We build 800 mm wide, 42U server cabinets, and hot exhaust air runs back to the front through the gap round the 19-inch front rails.
We need a rack airflow sealing frame: a kit that closes this gap to the side walls, roof and floor, and lets cables through at the sides.

1. Volume: 1,500 kits a year. Works cost: 120 euros a kit at most.
2. Cabinet: 762 mm wide and 1,980 mm high inside, each face up to 2 mm out of place. Front-to-back members fill the four outer corners, but leave at least 682 mm free across and 1,910 mm in height.
3. Front rails: 2 mm sheet, 534 mm over their outer sides, 450 mm clear between their fronts. They end 0 to 11 mm past the first and last unit.
4. Fixing points in the rail sides: an M5 clearance hole at every unit, 14 mm behind the front and 5 mm above the unit's middle; two M5 threads near each end, 32 mm behind the front, 868 and 903 mm from mid-height. The front holes stay free for gear.
5. All 42 units stay usable: 1,866.9 mm high, 482.6 mm wide.
6. The rear runs up to 25 Pa above the front. With covers on, no gap between the kit's own pieces over 3 mm.
7. Three cable passages a side, each also able to take upright 1U gear to IEC 60297. A patch cable with its plug goes through with under 20 N, and the passage closes round it.
8. Covers come off from the front with the rack running, by screwdriver, with no loose screws. The door leaves 15 mm in front of the rails.
9. A hand's push of 100 N anywhere leaves no visible bend.
10. Mass: 11 kg at most, as one person fits it.
11. Visible sheet metal in RAL 9005, within 0.1 ohm of the rails. No sharp edges. Moulded plastics rated V-0.

# The design

Air pressure hardly loads this frame. The strip beside a rail is about 114 mm by 1,910 mm, so 25 Pa puts 25 × 0.114 × 1.91 = 5.4 N on it. The hand's push of 100 N sizes the metal, and the 2 mm scatter of the cabinet sizes the seals.

**Four baffles, not one frame**

A single welded frame would have few joints, but its seals must be larger than the cabinet to be squeezed, and they would drag along all four faces on the way in. It would also ship as a piece 2 m high and 0.78 m wide. I choose two side baffles and two cross baffles, so that the foam at the walls, roof and floor is squeezed squarely. The side baffles' end and rail seals still slide into place, against the cross baffles and the rails. The sides are one shape turned over, which saves a part number and serves the cost limit.

Bolting to the rail fronts is the easy fixing, but those holes belong to the gear. So the side baffles hold on the outside of the rails and the cross baffles on the inside.

**Closing on a cabinet that is 2 mm out**

All straight seals are one self-adhesive foam section, 30 mm high and 20 mm deep, cut to length. At walls, roof and floor I leave 20 mm, so the foam gives up 10 of its 30 mm, a third. With the face 2 mm out either way, the squeeze is 8 to 12 mm, or 27 to 40%. A 10 mm strip squeezed by a third would keep only 1.3 mm when the wall is 2 mm away, and would be squeezed by over half when it is 2 mm near.

Between rail and wall I have 381 − 267 = 114 mm. The wall seal takes 20 and the rail seal 28, which is 2 mm of light squeeze. That leaves a steel face 66 mm wide, enough for an upright 1U opening of 44.45 mm. Three panels of 482.6 mm fit the 1,850 mm face; four would need 1,930 mm. I space them at 550 mm and put the fixing tabs between the openings and near the ends.

**Steel thickness**

The worst simple case is a push on the side baffle's outer edge, 94 mm from the rail, taken by one tab. The narrowest tab is 90 mm wide:

- 2 mm sheet: 100 × 94 / (90 × 2² / 6) = 157 MPa, under S235's yield of 235.
- 1.5 mm sheet: 279 MPa, which yields.

Both count the tab's full width. The nut bar grips only 50 mm of it, and over that alone 2 mm sheet gives 282 MPa. Unless a closer sum shows that the bend spreads, the tab needs a wider grip.

The four baffles take about 0.38 m² of sheet, or 6 kg at 2 mm. Going to 3 mm adds 3 kg, and the kit passes 11 kg. So it is 2 mm S235, with folded flanges on the long edges that stiffen the sheet and carry the foam.

At 3,000 of each baffle a year I laser cut the blanks, brush their edges, fold them on a brake and powder coat them. One thickness and one bend radius serve all baffles and brackets. The outer flange is parted, so the longest single fold is 1,017 mm and fits a 1,250 mm brake. The price is a relief slit in a loaded edge.

**Hanging the sides, setting the height**

Fixed nuts on the tabs would make the fitter hold a 1.85 m baffle while he finds four screws. Instead each tab has an open T-slot. Four M5 screws stand loosely in the rail with nut bars of 18 × 50 × 4 mm on them. The tabs slide between rail and bars, and the baffle drops 5 mm and hangs. The slots give the screws 5 mm of travel both ways from their middles, so it hangs either way up. The bars also spread a push along the tab.

Each cross baffle is screwed to two corner brackets. A bracket's leg lies inside the rail, with a 52 mm slot over two M5 screws 35 mm apart. Two screws stop it from tipping. The baffle comes in 10 mm short of the roof or floor, so that its foam is hardly dragged, and is pushed out until the slot's end meets the first screw. That sets the height without measuring. The shelf then stands 935 mm from mid-height, 1.5 mm clear of the last unit.

Rails may end anywhere over 11 mm, so a gap of changing height remains above them. A 6 mm foam pad on each bracket closes it from behind. It laps 4 mm behind the cross baffle and is squeezed by 1.8 mm. Under each wing of the cross baffle a folded foot squeezes the side baffle's end seal by 7.5 mm.

**Cable passages**

Brushes leave air paths between their bristles even with no cable in them. I use two lips of soft 2 mm EPDM that meet behind the opening, slit into fingers 25 mm wide. A finger 20 mm long has a stiffness of 3 × 1.7 × 16.7 / 20³ = 0.01 N/mm, so bending a few aside takes well under 1 N; friction on the plug will dominate. Tape alone could peel when a cable is pulled, so a galvanised steel angle pinches each lip and is held by three blind rivets. The rivet heads disappear under the foam.

Each opening gets a cover in V-0 ABS. At 9,000 a year a mould is worth its cost, and one shot gives grip pockets, screw wells and a rim that folded steel would need several operations for. Captive M6 screws run in press-in ferrules that bear on the cage nuts, so tightening does not crush the plastic. The heads end 9.1 mm above the sheet, inside a 10 mm panel.

Foam, screws, cage nuts, clinch nuts, rivets and toothed washers are bought.

**Order of assembly**

At the works the clinch nuts go into the brackets before coating; threads and the backs of the side tabs are masked. Lips, clamps and rivets follow, then foam over the rivet heads. Corner pads go on the brackets, and the brackets on the cross baffles. In the cabinet, with the walls off, the cross baffles go in from behind the rails, get their rail screws and are pushed home. Next come the loose screws and nut bars, the side baffles from the front, the cage nuts and covers, and last the walls.

**Check against the brief**

1. Volume: met by the processes chosen, at 24 baffles and 36 covers in each of 250 working days. Cost: not costed; quotes must be set against the 120 euros before release. One side baffle for both sides, one foam section and moulded covers serve it.
2. Cabinet fit: met, with 27 to 40% squeeze at walls, roof and floor. At the corner members the side baffles' foam at best touches, without squeeze, and 1 mm or more stays open at the ends of the cross baffles; those leaks are to be tested, and foam must be added there, on the steel ends too, to press on the members.
3. Rails: the fit is met for ends 0 to 11 mm past the last unit. At 0 mm the corner pad meets the inner 17 mm of the rail's end only edge to edge, so that joint is to be tested, and the pad needs the 1 mm of oversize that the other butts have.
4. Fixing points: met, with screws 14 and 32 mm behind the front; no front hole is used.
5. 42U: met, with 1,870 mm between shelves and 484 mm between brackets. While a cross baffle is being fitted, its shelf dips 8.5 mm into the end unit, so that unit must be empty.
6. Gaps: met on the drawing with covers on, as the pieces touch or lap and the relief slits are 0.8 mm; a lamp test should confirm it. With a cover off, four 9.5 mm square holes stay open at that passage.
7. Passages: three a side, with openings and holes to IEC 60297, met. Beside a 1U body of the full 43.66 mm, the folded lip has only 2.2 mm of room for its 2 mm, so that fit is to be tested, as are the 20 N and the closing round a cable. If the lip jams, the clamp's foot must be shortened. A cable lifts whole 25 mm fingers and leaves openings beside it, so the slits must come closer together. The ends of the openings are coated sheet, so bundles must be tied to the cabinet.
8. Covers: met, with captive screws and 10 mm in front of the rails.
9. Push of 100 N: to be tested. Away from the relief slits a tab's full width sees 157 MPa, under yield, but its grip at the nut bar is still open. The roots of the slits will yield locally, most of all where the outer flange is parted; the lip clamp that spans this slit must be riveted close to it on both sides. The cross baffles and their brackets still need a sum.
10. Mass: met, 9.3 kg.
11. Colour: met if the black powder is ordered in RAL 9005. Earthing: to be tested; toothed washers bite through the coat, and the side tabs are bare under their nut bars. Edges: met on the baffles, broken 0.3 mm, and on the clamps, 0.2 mm; the brackets and nut bars are drawn sharp and must be tumbled. V-0: met only by an ABS grade rated so at 1.3 mm, the covers' thinnest wall.

design.py (build123d, millimetres) builds the pieces and their assembly, and ends with product, the parts list, where each made piece names the folder of its shop programs. Its other words: bodies: what moves as one, the first standing still; joins: how the copies of a body hold; joints: a tree, each at 0 in the pose drawn; after: joints that move first; order: each copy with the way it comes from, and how far; show: about six seconds of the product at work; stands: false if it is held, hung or bolted down; mounted: what a wall, door or bench holds; set: formed after fitting; comes_out: pulls right out; hosted: borne by the machine named in part_of; part_of: the larger machine; yearly: how many are made in a year; spec: the ratings, loads, sizes and flows of such a product; tools: tool points with their payload.

FILE: design.py
"""Rack airflow sealing frame: two side baffles and two cross baffles, edged with foam."""
from build123d import *


# 19-inch rack, IEC 60297 / EIA-310: unit, 1U panel, 1U opening, square holes
U = 44.45
PANEL_L, PANEL_W = 482.6, 43.66
OPENING_L, OPENING_W = 451, U
HOLE_SPAN, HOLE_PITCH = 465.1, 15.875
SQUARE = 9.5  # for cage nuts
CLEAR_H = 42 * U

# The maker's own cabinet: x from its middle, heights from half height. The fronts of its rails are flush with the
# frame, and their ends may run 11 past the last unit. All rail screws are driven from inside the rack.
RAIL_X, RAIL_T = 267, 2  # outer side and thickness of a rail
ROOF = 990  # roof, floor and walls (762 apart) squeeze their seals by a third

# Sheet steel
T, BEND_R = 2, 2
BEND = BEND_R + T
RELIEF, EAR = 0.8, 8  # reliefs are slits, and flat ears fill the corners between flanges
TIP_R, INNER_R = 2, 0.8
EDGE_BREAK = 0.3  # brushed onto all cut edges of the baffles, for hands, cables and the coat
SLOT_W, M5 = 6, 5

# One foam section for all straight seals
FOAM_W, FOAM_D = 30, 20  # each is stuck to a flange of its own depth
BITE = 1  # foam is oversize wherever it butts, and is drawn into its neighbour
WIPE = 2  # the rail seals stand this far past the tabs, and so press lightly on the rail

# Side baffle
HEIGHT = 2000
SEAL_X = RAIL_X - WIPE
NOTCH_X = SEAL_X + FOAM_W
OUTER_X = 361
BAY_X = (NOTCH_X + OUTER_X) / 2
SIDE_END = 925
SIDE_TOP = SIDE_END + FOAM_W
BAY_PITCH = 550
BAYS = (-BAY_PITCH, 0, BAY_PITCH)
NOTCH_L = 452
END_NOTCH = 866
TAB_DEPTH = 28
TAB_SLOTS = [n * U for n in (-18.5, -6.5, 6.5, 18.5)]
TAB_SCREW_Y = 14
LEAD_IN_W, LEAD_IN_D = 16, 7
HOOK = 5  # either way up, the baffle drops this far and hangs on its loose screws
# Earth points: the back of each tab is masked from the powder, so that its nut bar bears on bare steel
NUT_BAR = (18, 50, 4)  # clamps a tab to the rail, and spreads a hand's 100 N along it
FLANGE_SPLIT = 100  # outer flange in two lengths for the 1250 brake, parted where the inner one runs through

# Cross baffle: heights from the face of its shelf
SHELF_Z, SHELF_D = 935, 50  # the shelf clears the gear in the last unit by 2
CROSS_L, CROSS_NECK = 680, 446
CROSS_H = HEIGHT / 2 - FOAM_W - SHELF_Z
CORNER_H = SIDE_TOP - SHELF_Z
FOOT_X, FOOT_D = RAIL_X + T, 14  # a foot under each wing
FOOT_H = CORNER_H - FOAM_W / 4  # it squeezes the end seal by a quarter
CROSS_SCREW_X, CROSS_SCREW_Z = 202, 958
CROSS_HOLE = 6.6  # takes up the spacing of the rails and the scatter of the bends
SETTING = HEIGHT / 2 - ROOF  # it goes in this far inward, clear of roof or floor, and is then pushed home

# Corner bracket: it stands inside the rail's corner, and nothing of it crosses the rail's end.
# x is from the inside of the rail, and heights are from the side baffle's end.
LEG_X, LEG_END = RAIL_X - RAIL_T, -65
LEG_SCREWS, LEG_SCREW_Y = (-57, -22), 32  # two screws keep it square
LEG_SLOT_L, LEG_SLOT_END = 52, LEG_SCREWS[0] - M5 / 2  # pushed home, the slot's end meets the first screw and sets the height
STEP_X, WEB_Z = -23, SHELF_Z + T - SIDE_END  # the step keeps clear of cage nuts and slide rails
NUT_X, NUT_Z = CROSS_SCREW_X - LEG_X, CROSS_SCREW_Z - SIDE_END
NUT_TAB_W, NUT_TAB_H = 30, 29
WEB_X = NUT_X - NUT_TAB_W / 2

# Corner seal: a pad on the bracket, which laps behind the rail's front and the cross baffle's face
PAD_T, PAD_SQUEEZE, PAD_LAP = 6, 1.8, 4
PAD_X, PAD_TOP = CROSS_NECK / 2 - PAD_LAP - LEG_X, FOAM_W + PAD_LAP
PAD_TAB_Y = T + PAD_T - PAD_SQUEEZE
BRACKET_Y = PAD_TAB_Y + BEND

# Blind panel
PANEL_H = 10
WALL, DRAFT = 2, 1
PANEL_R, EDGE_R, ROOT_R = 3.5, 1, 0.6
RIM = (48.5, 460)  # a thin rim laps the steel beside the opening
POCKET, POCKET_R, POCKET_DEPTH = (26, 11), 2, 6
POCKET_PITCH, POCKETS = 136, 4
WELL_D, WELL_DEPTH = 13.5, 7
BOSS_D, BARB_ROOM = 16, (12, 7.5, 0.7)
PANEL_SLOT = (12, 7)
SLOT_BOSS, SLOT_FLOOR = (11, 15), 1.5  # the outer slots are blind, and cover the unused square holes
SEAT_Z = PANEL_H - WELL_DEPTH

# Cable lips: two meet behind each opening, and their fingers part round a cable or fold aside for 1U gear
CHANNEL = OUTER_X - T - BAY_X  # from an opening's middle to the inside of either flange
RUBBER_L, RUBBER_W, RUBBER_T = 452, CHANNEL - BEND_R, 2  # they end short of all the square holes
SLITS, SLIT_PITCH, SLIT_L, SLIT_W = 17, 25, 20, 0.2  # knife cuts, drawn with a width
CLAMP_L, CLAMP_FOOT, CLAMP_H, CLAMP_T = 448, 7, 15, 1  # an angle riveted to the flange pinches each lip
CLAMP_Y = T + 0.8 * RUBBER_T
CLAMP_BREAK = 0.2  # its cut edges are brushed too, so that they nick neither hand nor lip
RIVETS, RIVET_Y, RIVET_D, RIVET_HOLE = (-200, 0, 200), 12, 3.2, 3.3  # their heads lie under the foam
RIVET_L, RIVET_TAIL = 8, 4  # for a grip of 3 to 5
FLANGE_HOLE = 3.5  # the baffle's rivet holes leave room for its powder coat

# Bought fixings
CAGE, CAGE_WING, CAGE_T, CAGE_BARB = (13, 11.5, 5.5), 6, 0.45, 0.6
CLINCH_HOLE = 6.4
PANEL_SCREW_L, PANEL_THREAD_L, WAIST_D = 12, 5.5, 4.5
FERRULE_D, FERRULE_RIM_D, FERRULE_RIM_T = 8, 12, 1.5
M5_SCREW_L = 10
WASHER_T = 0.6  # toothed washers bond the screws to the rails, brackets and cross baffles

# Flanges: (start, end, depth) along the outside of the fold, with the flat metal on the left
TONGUES = [(-END_NOTCH, -BAY_PITCH - NOTCH_L / 2), (NOTCH_L / 2 - BAY_PITCH, -NOTCH_L / 2),
           (NOTCH_L / 2, BAY_PITCH - NOTCH_L / 2), (BAY_PITCH + NOTCH_L / 2, END_NOTCH)]
IN, NOTCH, OUT = RAIL_X - BAY_X, NOTCH_X - BAY_X, OUTER_X - BAY_X
FLANGE_END = SIDE_END - EAR
NOTCH_ENDS = [-FLANGE_END, *[y for a, b in TONGUES for y in (a - RELIEF, b + RELIEF)], FLANGE_END]
SIDE_FLANGES = [
    *[((IN, b), (IN, a), TAB_DEPTH) for a, b in TONGUES],
    *[((NOTCH, b), (NOTCH, a), FOAM_D) for a, b in zip(NOTCH_ENDS[::2], NOTCH_ENDS[1::2])],
    ((OUT, -FLANGE_END), (OUT, FLANGE_SPLIT), FOAM_D), ((OUT, FLANGE_SPLIT + RELIEF), (OUT, FLANGE_END), FOAM_D),
    ((OUT - EAR, SIDE_END), (NOTCH + EAR, SIDE_END), FOAM_D), ((NOTCH + EAR, -SIDE_END), (OUT - EAR, -SIDE_END), FOAM_D)]
RIVET_ROW = [bay + y for bay in BAYS for y in RIVETS]
CROSS_FLANGES = [
    ((-CROSS_L / 2, FOOT_H), (-FOOT_X, FOOT_H), FOOT_D), ((FOOT_X, FOOT_H), (CROSS_L / 2, FOOT_H), FOOT_D),
    ((CROSS_L / 2, CROSS_H), (-CROSS_L / 2, CROSS_H), FOAM_D), ((EAR - CROSS_NECK / 2, 0), (CROSS_NECK / 2 - EAR, 0), SHELF_D)]
NUT_TAB = ((WEB_X, T), (WEB_X + NUT_TAB_W, T), NUT_TAB_H)
PAD_TAB = ((STEP_X + BEND + RELIEF, PAD_TAB_Y), (-BEND - RELIEF, PAD_TAB_Y), EAR)

SEAL_LENGTHS = {"wall": 2 * SIDE_TOP, "end": OUTER_X - SEAL_X + 2 * BITE, "long rail": NOTCH_L + 2 * BITE,
                "short rail": SIDE_END - END_NOTCH + 2 * BITE, "cross": CROSS_L}
CORNER, ABOVE, BESIDE = (Align.MIN, Align.MIN), (Align.CENTER, Align.MIN), (Align.MIN, Align.CENTER)
ON, UNDER = (Align.CENTER, Align.CENTER, Align.MIN), (Align.CENTER, Align.CENTER, Align.MAX)


def bend_room(start, end, _):
    """What a flange takes from the flat face: its bend, and a relief slit at each end."""
    run = Vector(end) - Vector(start)
    with BuildSketch(Plane(start, x_dir=run, z_dir=(0, 0, 1))) as room:
        Rectangle(run.length, BEND, align=CORNER)
        with Locations((-RELIEF / 2, 0), (run.length + RELIEF / 2, 0)):
            SlotOverall(2 * BEND + T, RELIEF, rotation=90)
    return room.sketch


def flange(start, end, depth):
    """A bend of 90 degrees and its leg, standing up from the flat."""
    run = Vector(end) - Vector(start)
    across = Plane(start, x_dir=(-run.Y, run.X, 0), z_dir=run)
    with BuildPart() as part:
        with BuildSketch(across):
            with Locations((BEND, BEND)):
                Circle(BEND)
                Circle(BEND_R, mode=Mode.SUBTRACT)
            Rectangle(BEND, BEND, align=CORNER, mode=Mode.INTERSECT)
            with Locations((0, BEND)):
                Rectangle(T, depth - BEND, align=CORNER)
        extrude(amount=run.length)
        fillet(part.edges().group_by(Axis.Z)[-1].group_by(SortBy.LENGTH)[0], TIP_R)
    return part.part


def cut_edges(part, thickness):
    """The edges where the two sides of a sheet meet its narrow cut faces."""
    cuts = part.faces().filter_by(lambda face: 2 * face.area < thickness * sum(edge.length for edge in face.edges()))
    rims = set(cuts.edges())
    return (part.faces() - cuts).edges().filter_by(lambda edge: edge in rims)


def side_face():
    """The side baffle's flat front, about the middle 1U position."""
    with BuildSketch() as face:
        Rectangle(OUT - NOTCH, 2 * SIDE_END)
        for a, b in TONGUES:
            with Locations((IN, a)):
                Rectangle(NOTCH - IN, b - a, align=CORNER)
        add([bend_room(*f) for f in SIDE_FLANGES], mode=Mode.SUBTRACT)
        with Locations(*[(0, y) for y in BAYS]):  # upright 1U positions to IEC 60297
            RectangleRounded(OPENING_W, OPENING_L, INNER_R, mode=Mode.SUBTRACT)
            with GridLocations(HOLE_PITCH, HOLE_SPAN, 3, 2):
                Rectangle(SQUARE, SQUARE, mode=Mode.SUBTRACT)
    return face.sketch


def tab_slot():
    """Open slot that slides over a rail screw and hooks on it; x is the depth behind the front."""
    with BuildSketch() as slot:
        with Locations((TAB_SCREW_Y, 0)):
            SlotOverall(2 * HOOK + M5, SLOT_W, rotation=90)
            Rectangle(TAB_DEPTH - TAB_SCREW_Y, SLOT_W, align=BESIDE)
        Polygon((TAB_DEPTH - LEAD_IN_D, -SLOT_W / 2), (TAB_DEPTH, -LEAD_IN_W / 2),
                (TAB_DEPTH, LEAD_IN_W / 2), (TAB_DEPTH - LEAD_IN_D, SLOT_W / 2), align=None)
    return slot.sketch


def make_side_baffle():
    with BuildPart() as part:
        extrude(side_face(), T)
        add([flange(*f) for f in SIDE_FLANGES])
        with BuildSketch(Plane((IN, 0, 0), x_dir=(0, 0, 1), z_dir=(-1, 0, 0))):
            with Locations(*[(0, y) for y in TAB_SLOTS]):
                add(tab_slot())
        extrude(amount=-T, mode=Mode.SUBTRACT)
        with BuildSketch(Plane.YZ):
            with Locations(*[(y, RIVET_Y) for y in RIVET_ROW]):
                Circle(FLANGE_HOLE / 2)
        extrude(amount=OUT, both=True, mode=Mode.SUBTRACT)
        chamfer(cut_edges(part, T), EDGE_BREAK)
    return part.part


def make_nut_bar():
    with BuildPart() as part:
        Box(*NUT_BAR, align=ON)
        fillet(part.edges().filter_by(Axis.Z), TIP_R)
        Hole(M5 / 2)
    return part.part


def cross_face():
    """The cross baffle's flat front: it is notched round the rails, and its wings reach over the side baffles."""
    with BuildSketch() as face:
        Rectangle(CROSS_L, CROSS_H, align=ABOVE)
        for width, height in (((CROSS_L - CROSS_NECK) / 2, FOOT_H), (FOOT_X - CROSS_NECK / 2, CORNER_H)):
            with GridLocations(CROSS_NECK + width, 0, 2, 1):
                Rectangle(width, height, align=ABOVE, mode=Mode.SUBTRACT)
        add([bend_room(*f) for f in CROSS_FLANGES], mode=Mode.SUBTRACT)
        with Locations((0, CROSS_SCREW_Z - SHELF_Z)), GridLocations(2 * CROSS_SCREW_X, 0, 2, 1):
            Circle(CROSS_HOLE / 2, mode=Mode.SUBTRACT)
    return face.sketch


def make_cross_baffle():
    with BuildPart() as part:
        extrude(cross_face(), T)
        add([flange(*f) for f in CROSS_FLANGES])
        chamfer(cut_edges(part, T), EDGE_BREAK)
    return part.part


def stepped(right, step, bottom):
    """Corners of the corner seal, or of the tab that backs it."""
    return [(STEP_X, bottom), (right, bottom), (right, PAD_TOP), (PAD_X, PAD_TOP), (PAD_X, step), (STEP_X, step)]


PAD = stepped(BITE, CLEAR_H / 2 - SIDE_END, 0)
PAD_PLATE = stepped(-T, SHELF_Z - SIDE_END, BEND)


def make_right_bracket():
    """Leg, step and web are one strip; a tab on the web carries the nut, and one on the step the corner seal."""
    leg, step, riser, web = -T / 2, T / 2, STEP_X + T / 2, WEB_Z + T / 2
    with BuildPart() as part:
        with BuildSketch(Plane.XZ.offset(-SHELF_D)):
            with BuildLine():
                FilletPolyline((leg, LEG_END), (leg, step), (riser, step), (riser, web), (WEB_X, web), radius=BEND_R + T / 2)
            trace(line_width=T)
        extrude(amount=SHELF_D - BRACKET_Y)
        fillet(part.edges().group_by(Axis.Z)[0].filter_by(Axis.X), TIP_R)
        fillet(part.edges().group_by(Axis.X)[0].sort_by(Axis.Y)[-1], TIP_R)
        with Locations((WEB_X, T + BEND, WEB_Z)):
            Box(NUT_TAB_W, BRACKET_Y - T - BEND, T, align=Align.MIN)
        add([Pos(0, 0, WEB_Z) * flange(*NUT_TAB), flange(*PAD_TAB)])
        with BuildSketch(Plane.XZ.offset(-PAD_TAB_Y)) as plate:
            Polygon(*PAD_PLATE, align=None)
            fillet(plate.vertices(), TIP_R)
        extrude(amount=-T)
        with Locations(Plane((NUT_X, T, NUT_Z), z_dir=(0, -1, 0))):
            Hole(CLINCH_HOLE / 2, T)
        with BuildSketch(Plane.YZ):
            with Locations((LEG_SCREW_Y, LEG_SLOT_END + LEG_SLOT_L / 2)):
                SlotOverall(LEG_SLOT_L, SLOT_W, rotation=90)
        extrude(amount=-T, mode=Mode.SUBTRACT)
    return part.part


def make_left_bracket():
    return mirror(make_right_bracket(), Plane.YZ)


def make_corner_seal():
    with BuildPart() as part:
        with BuildSketch() as outline:
            Polygon(*PAD, align=None)
            fillet(outline.vertices(), INNER_R)
        extrude(amount=PAD_T)
    return part.part


def level(edges, z):
    return edges.filter_by_position(Axis.Z, z - 0.01, z + 0.01).filter_by(Plane.XY)


def make_blind_panel():
    """1U panel to IEC 60297, open at the back; its rim lies on z = 0."""
    front = Plane.XY.offset(PANEL_H)
    pockets, wells = GridLocations(0, POCKET_PITCH, 1, POCKETS), GridLocations(0, HOLE_SPAN, 1, 2)
    with BuildPart() as part:
        with BuildSketch():
            RectangleRounded(PANEL_W, PANEL_L, PANEL_R)
        extrude(amount=PANEL_H, taper=DRAFT)
        fillet(part.edges().group_by(Axis.Z)[-1], EDGE_R)
        with BuildSketch():
            RectangleRounded(*RIM, WALL)
        extrude(amount=WALL, taper=DRAFT)
        with BuildSketch():  # hollow back, between the bosses
            RectangleRounded(PANEL_W - 2 * WALL, PANEL_L - 2 * WALL, PANEL_R - WALL)
        extrude(amount=PANEL_H - WALL, taper=DRAFT, mode=Mode.SUBTRACT)
        fillet(level(part.edges(), PANEL_H - WALL), ROOT_R)
        with BuildSketch(front.offset(-WALL)):  # backs of the grip pockets
            with pockets:
                RectangleRounded(POCKET[0] + 2 * WALL, POCKET[1] + 2 * WALL, POCKET_R + WALL)
        extrude(amount=-POCKET_DEPTH, taper=DRAFT)
        fillet(level(part.edges(Select.LAST), PANEL_H - WALL), ROOT_R)
        with BuildSketch(front):  # grip pockets
            with pockets:
                RectangleRounded(*POCKET, POCKET_R)
        extrude(amount=-POCKET_DEPTH, taper=DRAFT, mode=Mode.SUBTRACT)
        fillet(level(part.edges(), PANEL_H - POCKET_DEPTH), ROOT_R)
        with BuildSketch(front.offset(-WALL)):  # bosses for the screws and the slots, down to the baffle
            with wells:
                Circle(BOSS_D / 2)
            with GridLocations(2 * HOLE_PITCH, PANEL_L - WALL - SLOT_BOSS[1], 2, 2):
                RectangleRounded(*SLOT_BOSS, EDGE_R)
        extrude(amount=WALL - PANEL_H, taper=DRAFT)
        with BuildSketch(front):  # wells for the screw heads
            with wells:
                Circle(WELL_D / 2)
        extrude(amount=-WELL_DEPTH, taper=DRAFT, mode=Mode.SUBTRACT)
        with BuildSketch(front):  # outer slots
            with GridLocations(2 * HOLE_PITCH, PANEL_L - 2 * WALL - PANEL_SLOT[0], 2, 2):
                SlotOverall(*PANEL_SLOT, rotation=90)
        extrude(amount=SLOT_FLOOR - PANEL_H, taper=DRAFT, mode=Mode.SUBTRACT)
        fillet(level(part.edges(), SLOT_FLOOR) + level(part.edges(), SEAT_Z), ROOT_R)
        with wells:  # seat of the ferrule, and room for the cage nut's barbs
            Hole(FERRULE_D / 2)
            Box(*BARB_ROOM, align=ON, mode=Mode.SUBTRACT)
    return part.part


def make_cable_lip():
    """Its free edge lies on x = 0."""
    with BuildPart() as part:
        with BuildSketch() as outline:
            Rectangle(RUBBER_W, RUBBER_L, align=BESIDE)
            fillet(outline.vertices(), INNER_R)
            with GridLocations(0, SLIT_PITCH, 1, SLITS):
                Rectangle(SLIT_L, SLIT_W, align=BESIDE, mode=Mode.SUBTRACT)
        extrude(amount=RUBBER_T)
    return part.part


def make_lip_clamp():
    """An angle along y; its foot lies on z = 0 and its back on x = 0."""
    with BuildPart() as part:
        with BuildSketch(Plane.XZ) as section:
            Rectangle(CLAMP_FOOT, CLAMP_T, align=(Align.MAX, Align.MIN))
            Rectangle(CLAMP_T, CLAMP_H, align=(Align.MAX, Align.MIN))
            fillet(section.vertices().sort_by_distance((-CLAMP_T, CLAMP_T))[0], CLAMP_T)
            fillet(section.vertices().sort_by_distance((0, 0))[0], 2 * CLAMP_T)
        extrude(amount=CLAMP_L / 2, both=True)
        fillet(part.edges().group_by(Axis.X)[0].filter_by(Axis.Z) + part.edges().group_by(Axis.Z)[-1].filter_by(Axis.X), TIP_R)
        with Locations(Plane.YZ), Locations(*[(y, RIVET_Y - CLAMP_Y) for y in RIVETS]):
            Hole(RIVET_HOLE / 2)
        chamfer(cut_edges(part, CLAMP_T), CLAMP_BREAK)
    return part.part


def seal(kind):
    """A length of self-adhesive foam strip, along z."""
    with BuildPart() as part:
        Box(FOAM_W, FOAM_D, SEAL_LENGTHS[kind])
    return part.part


def make_wall_seal():
    return seal("wall")


def make_end_seal():
    return seal("end")


def make_long_rail_seal():
    return seal("long rail")


def make_short_rail_seal():
    return seal("short rail")


def make_cross_seal():
    return seal("cross")


def make_cage_nut():
    """M6 cage nut for a 9.5 square hole; z = 0 is the sheet's back."""
    with BuildPart() as part:
        Box(*CAGE, align=ON)  # the nut floats in its spring cage
        Hole(3)
        with GridLocations(SQUARE - CAGE_T, 0, 2, 1):
            Box(CAGE_T, CAGE_WING, T, align=UNDER)
        with Locations((0, 0, -T)), GridLocations(SQUARE - CAGE_T + CAGE_BARB, 0, 2, 1):
            Box(CAGE_T + CAGE_BARB, CAGE_WING, CAGE_T, align=UNDER)
    return part.part


def make_toothed_washer():
    with BuildPart() as part:
        Cylinder(5, WASHER_T, align=ON)  # its teeth are twisted out of the rim
        Hole(5.3 / 2)
    return part.part


def make_clinch_nut():
    with BuildPart() as part:
        Cylinder(8.7 / 2, 2, align=ON)
        Cylinder(CLINCH_HOLE / 2, 0.9, align=UNDER)
        Hole(M5 / 2)
    return part.part


def make_rivet():
    """Blind rivet as set; z = 0 is the underside of its head."""
    with BuildPart() as part:
        Cylinder(6.5 / 2, 1, align=ON)
        fillet(part.edges().sort_by(Axis.Z)[-1], 0.8)
        Cylinder(RIVET_D / 2, T + CLAMP_T, align=UNDER)
        with Locations((0, 0, -T - CLAMP_T)):
            Cylinder(4.5 / 2, RIVET_TAIL, align=UNDER)
    return part.part


def make_screw_ferrule():
    """It is pressed into the panel and bears on the cage nut, so that the screw clamps no plastic; z = 0 is its top.
    The screw's waist runs in its rim, which the thread can't pass."""
    with BuildPart() as part:
        Cylinder(FERRULE_RIM_D / 2, FERRULE_RIM_T, align=UNDER)
        Cylinder(FERRULE_D / 2, FERRULE_RIM_T + SEAT_Z + T, align=UNDER)  # knurled
        Hole((WAIST_D + 0.3) / 2)
        with Locations((0, 0, PANEL_THREAD_L - PANEL_SCREW_L)):
            Cylinder(6.3 / 2, PANEL_THREAD_L, align=ON, mode=Mode.SUBTRACT)
    return part.part


def make_panel_screw():
    """Captive M6 pan head screw with a waisted shank and a cross recess."""
    with BuildPart() as part:
        Cylinder(6, 4.6, align=ON)
        fillet(part.edges().sort_by(Axis.Z)[-1], 2.5)
        Cylinder(WAIST_D / 2, PANEL_SCREW_L, align=UNDER)
        with Locations((0, 0, -PANEL_SCREW_L)):
            Cylinder(3, PANEL_THREAD_L, align=ON)
        with Locations((0, 0, 4.6)):
            Box(6.5, 1.2, 3, align=UNDER, mode=Mode.SUBTRACT)
            Box(1.2, 6.5, 3, align=UNDER, mode=Mode.SUBTRACT)
    return part.part


def make_button_screw():
    """ISO 7380 M5."""
    with BuildPart() as part:
        Cylinder(9.5 / 2, 2.75, align=ON)
        fillet(part.edges().sort_by(Axis.Z)[-1], 2.3)
        Cylinder(M5 / 2, M5_SCREW_L, align=UNDER)
        with BuildSketch(Plane.XY.offset(2.75)):
            RegularPolygon(1.5, 6, major_radius=False)
        extrude(amount=-2, mode=Mode.SUBTRACT)
    return part.part


# The frame is two like halves, the second turned over about the front-to-back axis
HALVES = [Location((0, 0, HEIGHT / 2), (0, turn, 0)) for turn in (0, 180)]
REAR, FORE, ACROSS = Rot(-90, 0, 0), Rot(90, 0, 0), Rot(0, 90, 0)  # a piece's z to +y, -y and +x
SIGNS = (-1, 1)

BAY_PLACES = [half * Pos(BAY_X, 0, z) for half in HALVES for z in BAYS]
LIP_PLACES = [bay * Rot(0, turn, 0) * REAR for bay in BAY_PLACES for turn in (0, 180)]
NUT_PLACES = [bay * Pos(0, 0, s * HOLE_SPAN / 2) for bay in BAY_PLACES for s in SIGNS]
TAB_PLACES = [Pos(0, 0, HOOK) * half * Pos(LEG_X, TAB_SCREW_Y, z) * Rot(0, -90, 0) for half in HALVES for z in TAB_SLOTS]
LEG_PLACES = [half * Location((s * (LEG_X - T), LEG_SCREW_Y, SIDE_END + z), (0, -s * 90, 0))
              for half in HALVES for s in SIGNS for z in LEG_SCREWS]
FIXING_PLACES = [half * Pos(s * CROSS_SCREW_X, 0, CROSS_SCREW_Z) * FORE for half in HALVES for s in SIGNS]

if __name__ == "__main__":
    side, cross, panel = make_side_baffle(), make_cross_baffle(), make_blind_panel()
    lip, clamp, rivet, nut_bar = make_cable_lip(), make_lip_clamp(), make_rivet(), make_nut_bar()
    left, right, corner = make_left_bracket(), make_right_bracket(), make_corner_seal()
    wall, end, top = make_wall_seal(), make_end_seal(), make_cross_seal()
    long_rail, short_rail = make_long_rail_seal(), make_short_rail_seal()
    cage, ferrule, washer, clinch = make_cage_nut(), make_screw_ferrule(), make_toothed_washer(), make_clinch_nut()
    panel_screw, button_screw = make_panel_screw(), make_button_screw()
    mid_y, rail_seal_x, screw_seat = FOAM_D / 2, SEAL_X + FOAM_W / 2, FORE * Pos(0, 0, SEAT_Z + FERRULE_RIM_T)
    corners = [Location((-LEG_X, PAD_TAB_Y - PAD_T, SIDE_END), (0, 0, 180)), Location((LEG_X, PAD_TAB_Y, SIDE_END))]
    assembly = Compound(children=[
        *[h * Pos(BAY_X, 0, 0) * REAR * side for h in HALVES],  # Side baffle
        *[h * Pos(0, 0, -SHELF_Z) * REAR * cross for h in HALVES[::-1]],  # Cross baffle
        *[h * Pos(-LEG_X, 0, SIDE_END) * left for h in HALVES],  # Left bracket
        *[h * Pos(LEG_X, 0, SIDE_END) * right for h in HALVES],  # Right bracket
        *[p * FORE * panel for p in BAY_PLACES],  # Blind panel
        *[p * Pos(0, 0, T) * lip for p in LIP_PLACES],  # Cable lip
        *[p * Pos(CHANNEL, 0, CLAMP_Y) * clamp for p in LIP_PLACES],  # Lip clamp
        *[p * Pos(OUT, y, RIVET_Y) * ACROSS * rivet for p in LIP_PLACES for y in RIVETS],  # Rivet
        *[h * Pos(OUTER_X + FOAM_W / 2, mid_y, 0) * wall for h in HALVES],  # Wall seal
        *[h * Pos((SEAL_X + OUTER_X) / 2, mid_y, s * (SIDE_END + FOAM_W / 2)) * ACROSS * end for h in HALVES for s in SIGNS],  # End seal
        *[h * Pos(rail_seal_x, mid_y, z) * long_rail for h in HALVES for z in BAYS],  # Long rail seal
        *[h * Pos(rail_seal_x, mid_y, s * (SIDE_END + END_NOTCH) / 2) * short_rail for h in HALVES for s in SIGNS],  # Short rail seal
        *[h * Pos(0, mid_y, (HEIGHT - FOAM_W) / 2) * ACROSS * top for h in HALVES],  # Cross seal
        *[h * p * FORE * corner for h in HALVES for p in corners],  # Corner seal
        *[p * Pos(0, T, 0) * REAR * cage for p in NUT_PLACES],  # Cage nut
        *[p * screw_seat * panel_screw for p in NUT_PLACES],  # Panel screw
        *[p * screw_seat * ferrule for p in NUT_PLACES],  # Screw ferrule
        *[p * Location((0, 0, -2 * T), (180, 0, 0)) * clinch for p in FIXING_PLACES],  # Clinch nut
        *[p * Location((0, 0, -RAIL_T - T - NUT_BAR[2]), (0, 0, 90)) * nut_bar for p in TAB_PLACES],  # Nut bar
        *[p * Pos(0, 0, WASHER_T) * button_screw for p in FIXING_PLACES],  # Bracket screw
        *[p * Pos(0, 0, WASHER_T) * button_screw for p in TAB_PLACES + LEG_PLACES],  # Rail screw
        *[p * washer for p in TAB_PLACES + LEG_PLACES + FIXING_PLACES],  # Toothed washer
    ])

FRONT, BACK = [0, -1, 0], [0, 1, 0]
STEEL = {"material": "mild steel S235", "finish": "#262626 paint"}  # black textured powder
FOAM = {"material": "foam", "finish": "#505050 rubber"}  # grey flame-retardant PU foam
CAPTIVE = {"bought": f"captive panel screw M6 x {PANEL_SCREW_L}, pan head with cross recess, in a knurled press-in ferrule",
           "material": "mild steel S235", "finish": "zinc steel"}
LIFT = 100
UNSCREW = PANEL_THREAD_L * 360  # draws a panel screw out of its nut and into its ferrule
PANELS = range(1, len(BAY_PLACES) + 1)
ENDS = ((1, 1), (2, -1))  # a half's number, and its way out along x or z


def copies(name, count, group=1):
    """Names of the copies in one group: one side, one panel or one cross baffle."""
    return [f"{name}-{(group - 1) * count + i + 1}" for i in range(count)]


def brackets(n):
    return [f"Left bracket-{n}", f"Right bracket-{n}"]


def put(names, way, travel=40):
    return {"put": names, "from": way, "travel": travel}


def screw_to_rail(count, group, out):
    return [put(copies(name, count, group), [-out, 0, 0], 15) for name in ("Toothed washer", "Rail screw")]


def cross_steps(n, out):
    """The baffle and its brackets come in from behind the rails, clear of roof or floor, and are then pushed home."""
    steps = [{"put": [f"Cross baffle-{n}"]}]
    for bracket, nut, pad in zip(brackets(n), copies("Clinch nut", 2, n), copies("Corner seal", 2, n)):
        # The clinch nuts are pressed in before the powder coat
        steps += [{"group": bracket.lower(), "steps": [{"put": [bracket]}, put([nut], BACK), put([pad], FRONT)]},
                  put(["@" + bracket.lower()], BACK, 60)]
    steps += [put(copies("Toothed washer", 2, 8 + n), FRONT), put(copies("Bracket screw", 2, n), FRONT), put([f"Cross seal-{n}"], [0, 0, out])]
    return [{"group": f"cross {n}", "steps": steps}, {"put": [f"@cross {n}"], "path": [[0, 0, -out * SETTING], [0, 80, 0]]},
            *screw_to_rail(2, 3 + 2 * n, -out), *screw_to_rail(2, 4 + 2 * n, out)]


def side_steps(n, out):
    """With the wall off, the tabs slide in between the rail and the loose nut bars, and drop onto the screws."""
    steps = [{"put": [f"Side baffle-{n}"]}]
    for k, way in enumerate((out, -out)):
        rivets = [name for i, name in enumerate(copies("Rivet", 18, n)) if i // len(RIVETS) % 2 == k]
        steps += [put(copies("Cable lip", 6, n)[k::2], BACK), put(copies("Lip clamp", 6, n)[k::2], BACK), put(rivets, [way, 0, 0], 15)]
    steps += [put(copies("Long rail seal", 3, n) + copies("Short rail seal", 2, n), [-out, 0, 0]),
              put([f"End seal-{2 * n - 1}"], [0, 0, -out]), put([f"End seal-{2 * n}"], [0, 0, out]), put([f"Wall seal-{n}"], [out, 0, 0])]
    return [*screw_to_rail(4, n, out), put(copies("Nut bar", 4, n), [out, 0, 0], 15),
            {"group": f"side {n}", "steps": steps}, {"put": [f"@side {n}"], "path": [[0, 0, HOOK], [0, -80, 0]]},
            put(copies("Cage nut", 6, n), BACK)]


def panel_steps(n):
    screws = copies("Screw ferrule", 2, n) + copies("Panel screw", 2, n)
    return [{"group": f"panel {n}", "steps": [{"put": [f"Blind panel-{n}"]}, put(screws, FRONT)]}, put([f"@panel {n}"], FRONT)]


def pose(turned, lifted):
    """The middle panel of each side, and its screws."""
    return {"move": {name: value for n in (2, 5) for name, value in (
        (f"undo {2 * n - 1}", turned), (f"undo {2 * n}", turned), (f"lift {n}", lifted))}, "seconds": 1.5}


product = {
    "name": "rack airflow sealing frame",
    "part_of": "server cabinet",
    "yearly": 1500,
    "pieces": {
        "Side baffle": {"folder": "side_baffle", **STEEL},
        "Cross baffle": {"folder": "cross_baffle", **STEEL},
        "Left bracket": {"folder": "left_bracket", **STEEL},
        "Right bracket": {"folder": "right_bracket", **STEEL},
        "Nut bar": {"folder": "nut_bar", "material": "mild steel S235", "finish": "zinc steel",
                    "threads": [{"male": False, "d": M5, "pitch": 0.8, "from": [0, 0, 0], "to": [0, 0, NUT_BAR[2]]}]},
        "Blind panel": {"folder": "blind_panel", "material": "ABS V0", "finish": "#484848 plastic"},
        "Cable lip": {"folder": "cable_lip", "material": "rubber EPDM", "finish": "black rubber"},  # soft sheet, 40 Shore A
        "Lip clamp": {"folder": "lip_clamp", "material": "galvanised steel DX51D", "finish": "zinc steel"},
        "Wall seal": {"folder": "wall_seal", **FOAM},
        "End seal": {"folder": "end_seal", **FOAM},
        "Long rail seal": {"folder": "long_rail_seal", **FOAM},
        "Short rail seal": {"folder": "short_rail_seal", **FOAM},
        "Cross seal": {"folder": "cross_seal", **FOAM},
        "Corner seal": {"folder": "corner_seal", **FOAM},
        "Cage nut": {"bought": "cage nut M6, spring clip for a 9.5 square hole in sheet of 1.7 to 2.6", "material": "spring steel", "finish": "zinc steel",
                     "grams": 4,
                     "threads": [{"male": False, "d": 6, "pitch": 1, "from": [0, 0, 0], "to": [0, 0, CAGE[2]]}]},
        "Panel screw": {**CAPTIVE, "grams": 5, "threads": [
            {"male": True, "d": 6, "pitch": 1, "from": [0, 0, PANEL_THREAD_L - PANEL_SCREW_L], "to": [0, 0, -PANEL_SCREW_L]}]},
        "Screw ferrule": {**CAPTIVE, "grams": 2},
        "Rivet": {"bought": f"blind rivet ISO 15979 {RIVET_D} x {RIVET_L}, steel", "material": "mild steel S235", "finish": "zinc steel", "grams": 0.6,
                  "set": True},
        "Clinch nut": {"bought": "CLINCH M5"},
        # The next three are plated with black zinc, which conducts
        "Bracket screw": {"bought": f"ISO7380 M5x{M5_SCREW_L}", "finish": "blackened steel"},
        "Rail screw": {"bought": f"ISO7380 M5x{M5_SCREW_L}", "finish": "blackened steel", "hosted": True},
        "Toothed washer": {"bought": "serrated earthing washer DIN 6798 A M5", "material": "spring steel", "finish": "blackened steel", "grams": 0.2},
    },
    "bodies": {
        "frame": ["Side baffle-1"],
        **{f"panel {n}": [f"Blind panel-{n}", *copies("Screw ferrule", 2, n)] for n in PANELS},
        **{f"screw {i + 1}": [f"Panel screw-{i + 1}"] for i in range(len(NUT_PLACES))},
    },
    "joins": [
        # Each glue join is a self-adhesive backing or tape
        *[[name, f"Side baffle-{n}", "glue"] for n in (1, 2)
          for piece, count in (("Cable lip", 6), ("Wall seal", 1), ("End seal", 2), ("Long rail seal", 3), ("Short rail seal", 2))
          for name in copies(piece, count, n)],
        *[[nut, f"Side baffle-{n}", "snap"] for n in (1, 2) for nut in copies("Cage nut", 6, n)],
        *[[f"Cross seal-{n}", f"Cross baffle-{n}", "glue"] for n in (1, 2)],
        *[[name, bracket, how] for n in (1, 2) for piece, how in (("Clinch nut", "press"), ("Corner seal", "glue"))
          for name, bracket in zip(copies(piece, 2, n), brackets(n))],
        *[[name, f"Blind panel-{n}", "press"] for n in PANELS for name in copies("Screw ferrule", 2, n)],
    ],
    "joints": [
        *[{"name": f"lift {n}", "type": "slide", "on": "frame", "moves": f"panel {n}", "at": list(bay.position), "axis": FRONT,
           "range": [0, LIFT], "comes_out": True, "after": {f"undo {2 * n - 1}": UNSCREW, f"undo {2 * n}": UNSCREW}}
          for n, bay in zip(PANELS, BAY_PLACES)],
        # A screw turns in its nut; once free it stays in its ferrule and leaves with the panel
        *[{"name": f"undo {i + 1}", "type": "screw", "on": "frame", "moves": f"screw {i + 1}", "at": list(nut.position),
           "axis": FRONT, "pitch": 1, "range": [0, UNSCREW], "comes_out": True} for i, nut in enumerate(NUT_PLACES)],
    ],
    "order": [
        *[step for steps in (cross_steps, side_steps) for n, out in ENDS for step in steps(n, out)],
        *[step for n in PANELS for step in panel_steps(n)],
    ],
    "show": [pose(UNSCREW, 0), pose(UNSCREW, LIFT), pose(UNSCREW, 0), pose(0, 0)],
    "stands": False,
    # The tabs lie on the outside of the cabinet's two front rails, the brackets' legs on their inside, and the screws pass through
    "mounted": copies("Side baffle", 2) + brackets(1) + brackets(2) + copies("Rail screw", 16),
    "spec": {
        "size": [2 * (OUTER_X + FOAM_W), PANEL_H + SHELF_D, HEIGHT],
        "grams": 9300,
        # One upright U of holes at each opening, not whole posts
        "mates": [["Side baffle-1", "rack 19 posts"]],
        "loads": [{"on": "Side baffle-1", "newtons": 6, "way": FRONT},  # 25 Pa from the hot aisle
                  {"on": "Cross baffle-1", "newtons": 1.2, "way": FRONT},
                  {"on": "Blind panel-2", "newtons": 100, "way": BACK},  # a hand's push, here and below
                  {"on": "Side baffle-2", "newtons": 100, "way": BACK, "at": [BEND - OUTER_X, 0, HEIGHT / 2 + BAY_PITCH / 2]},
                  {"on": "Cross baffle-2", "newtons": 100, "way": BACK}],
        "swap": {"pull": FRONT, "grip": "Blind panel-1", "tools": True, "undo": copies("Panel screw", 2)},
    },
}
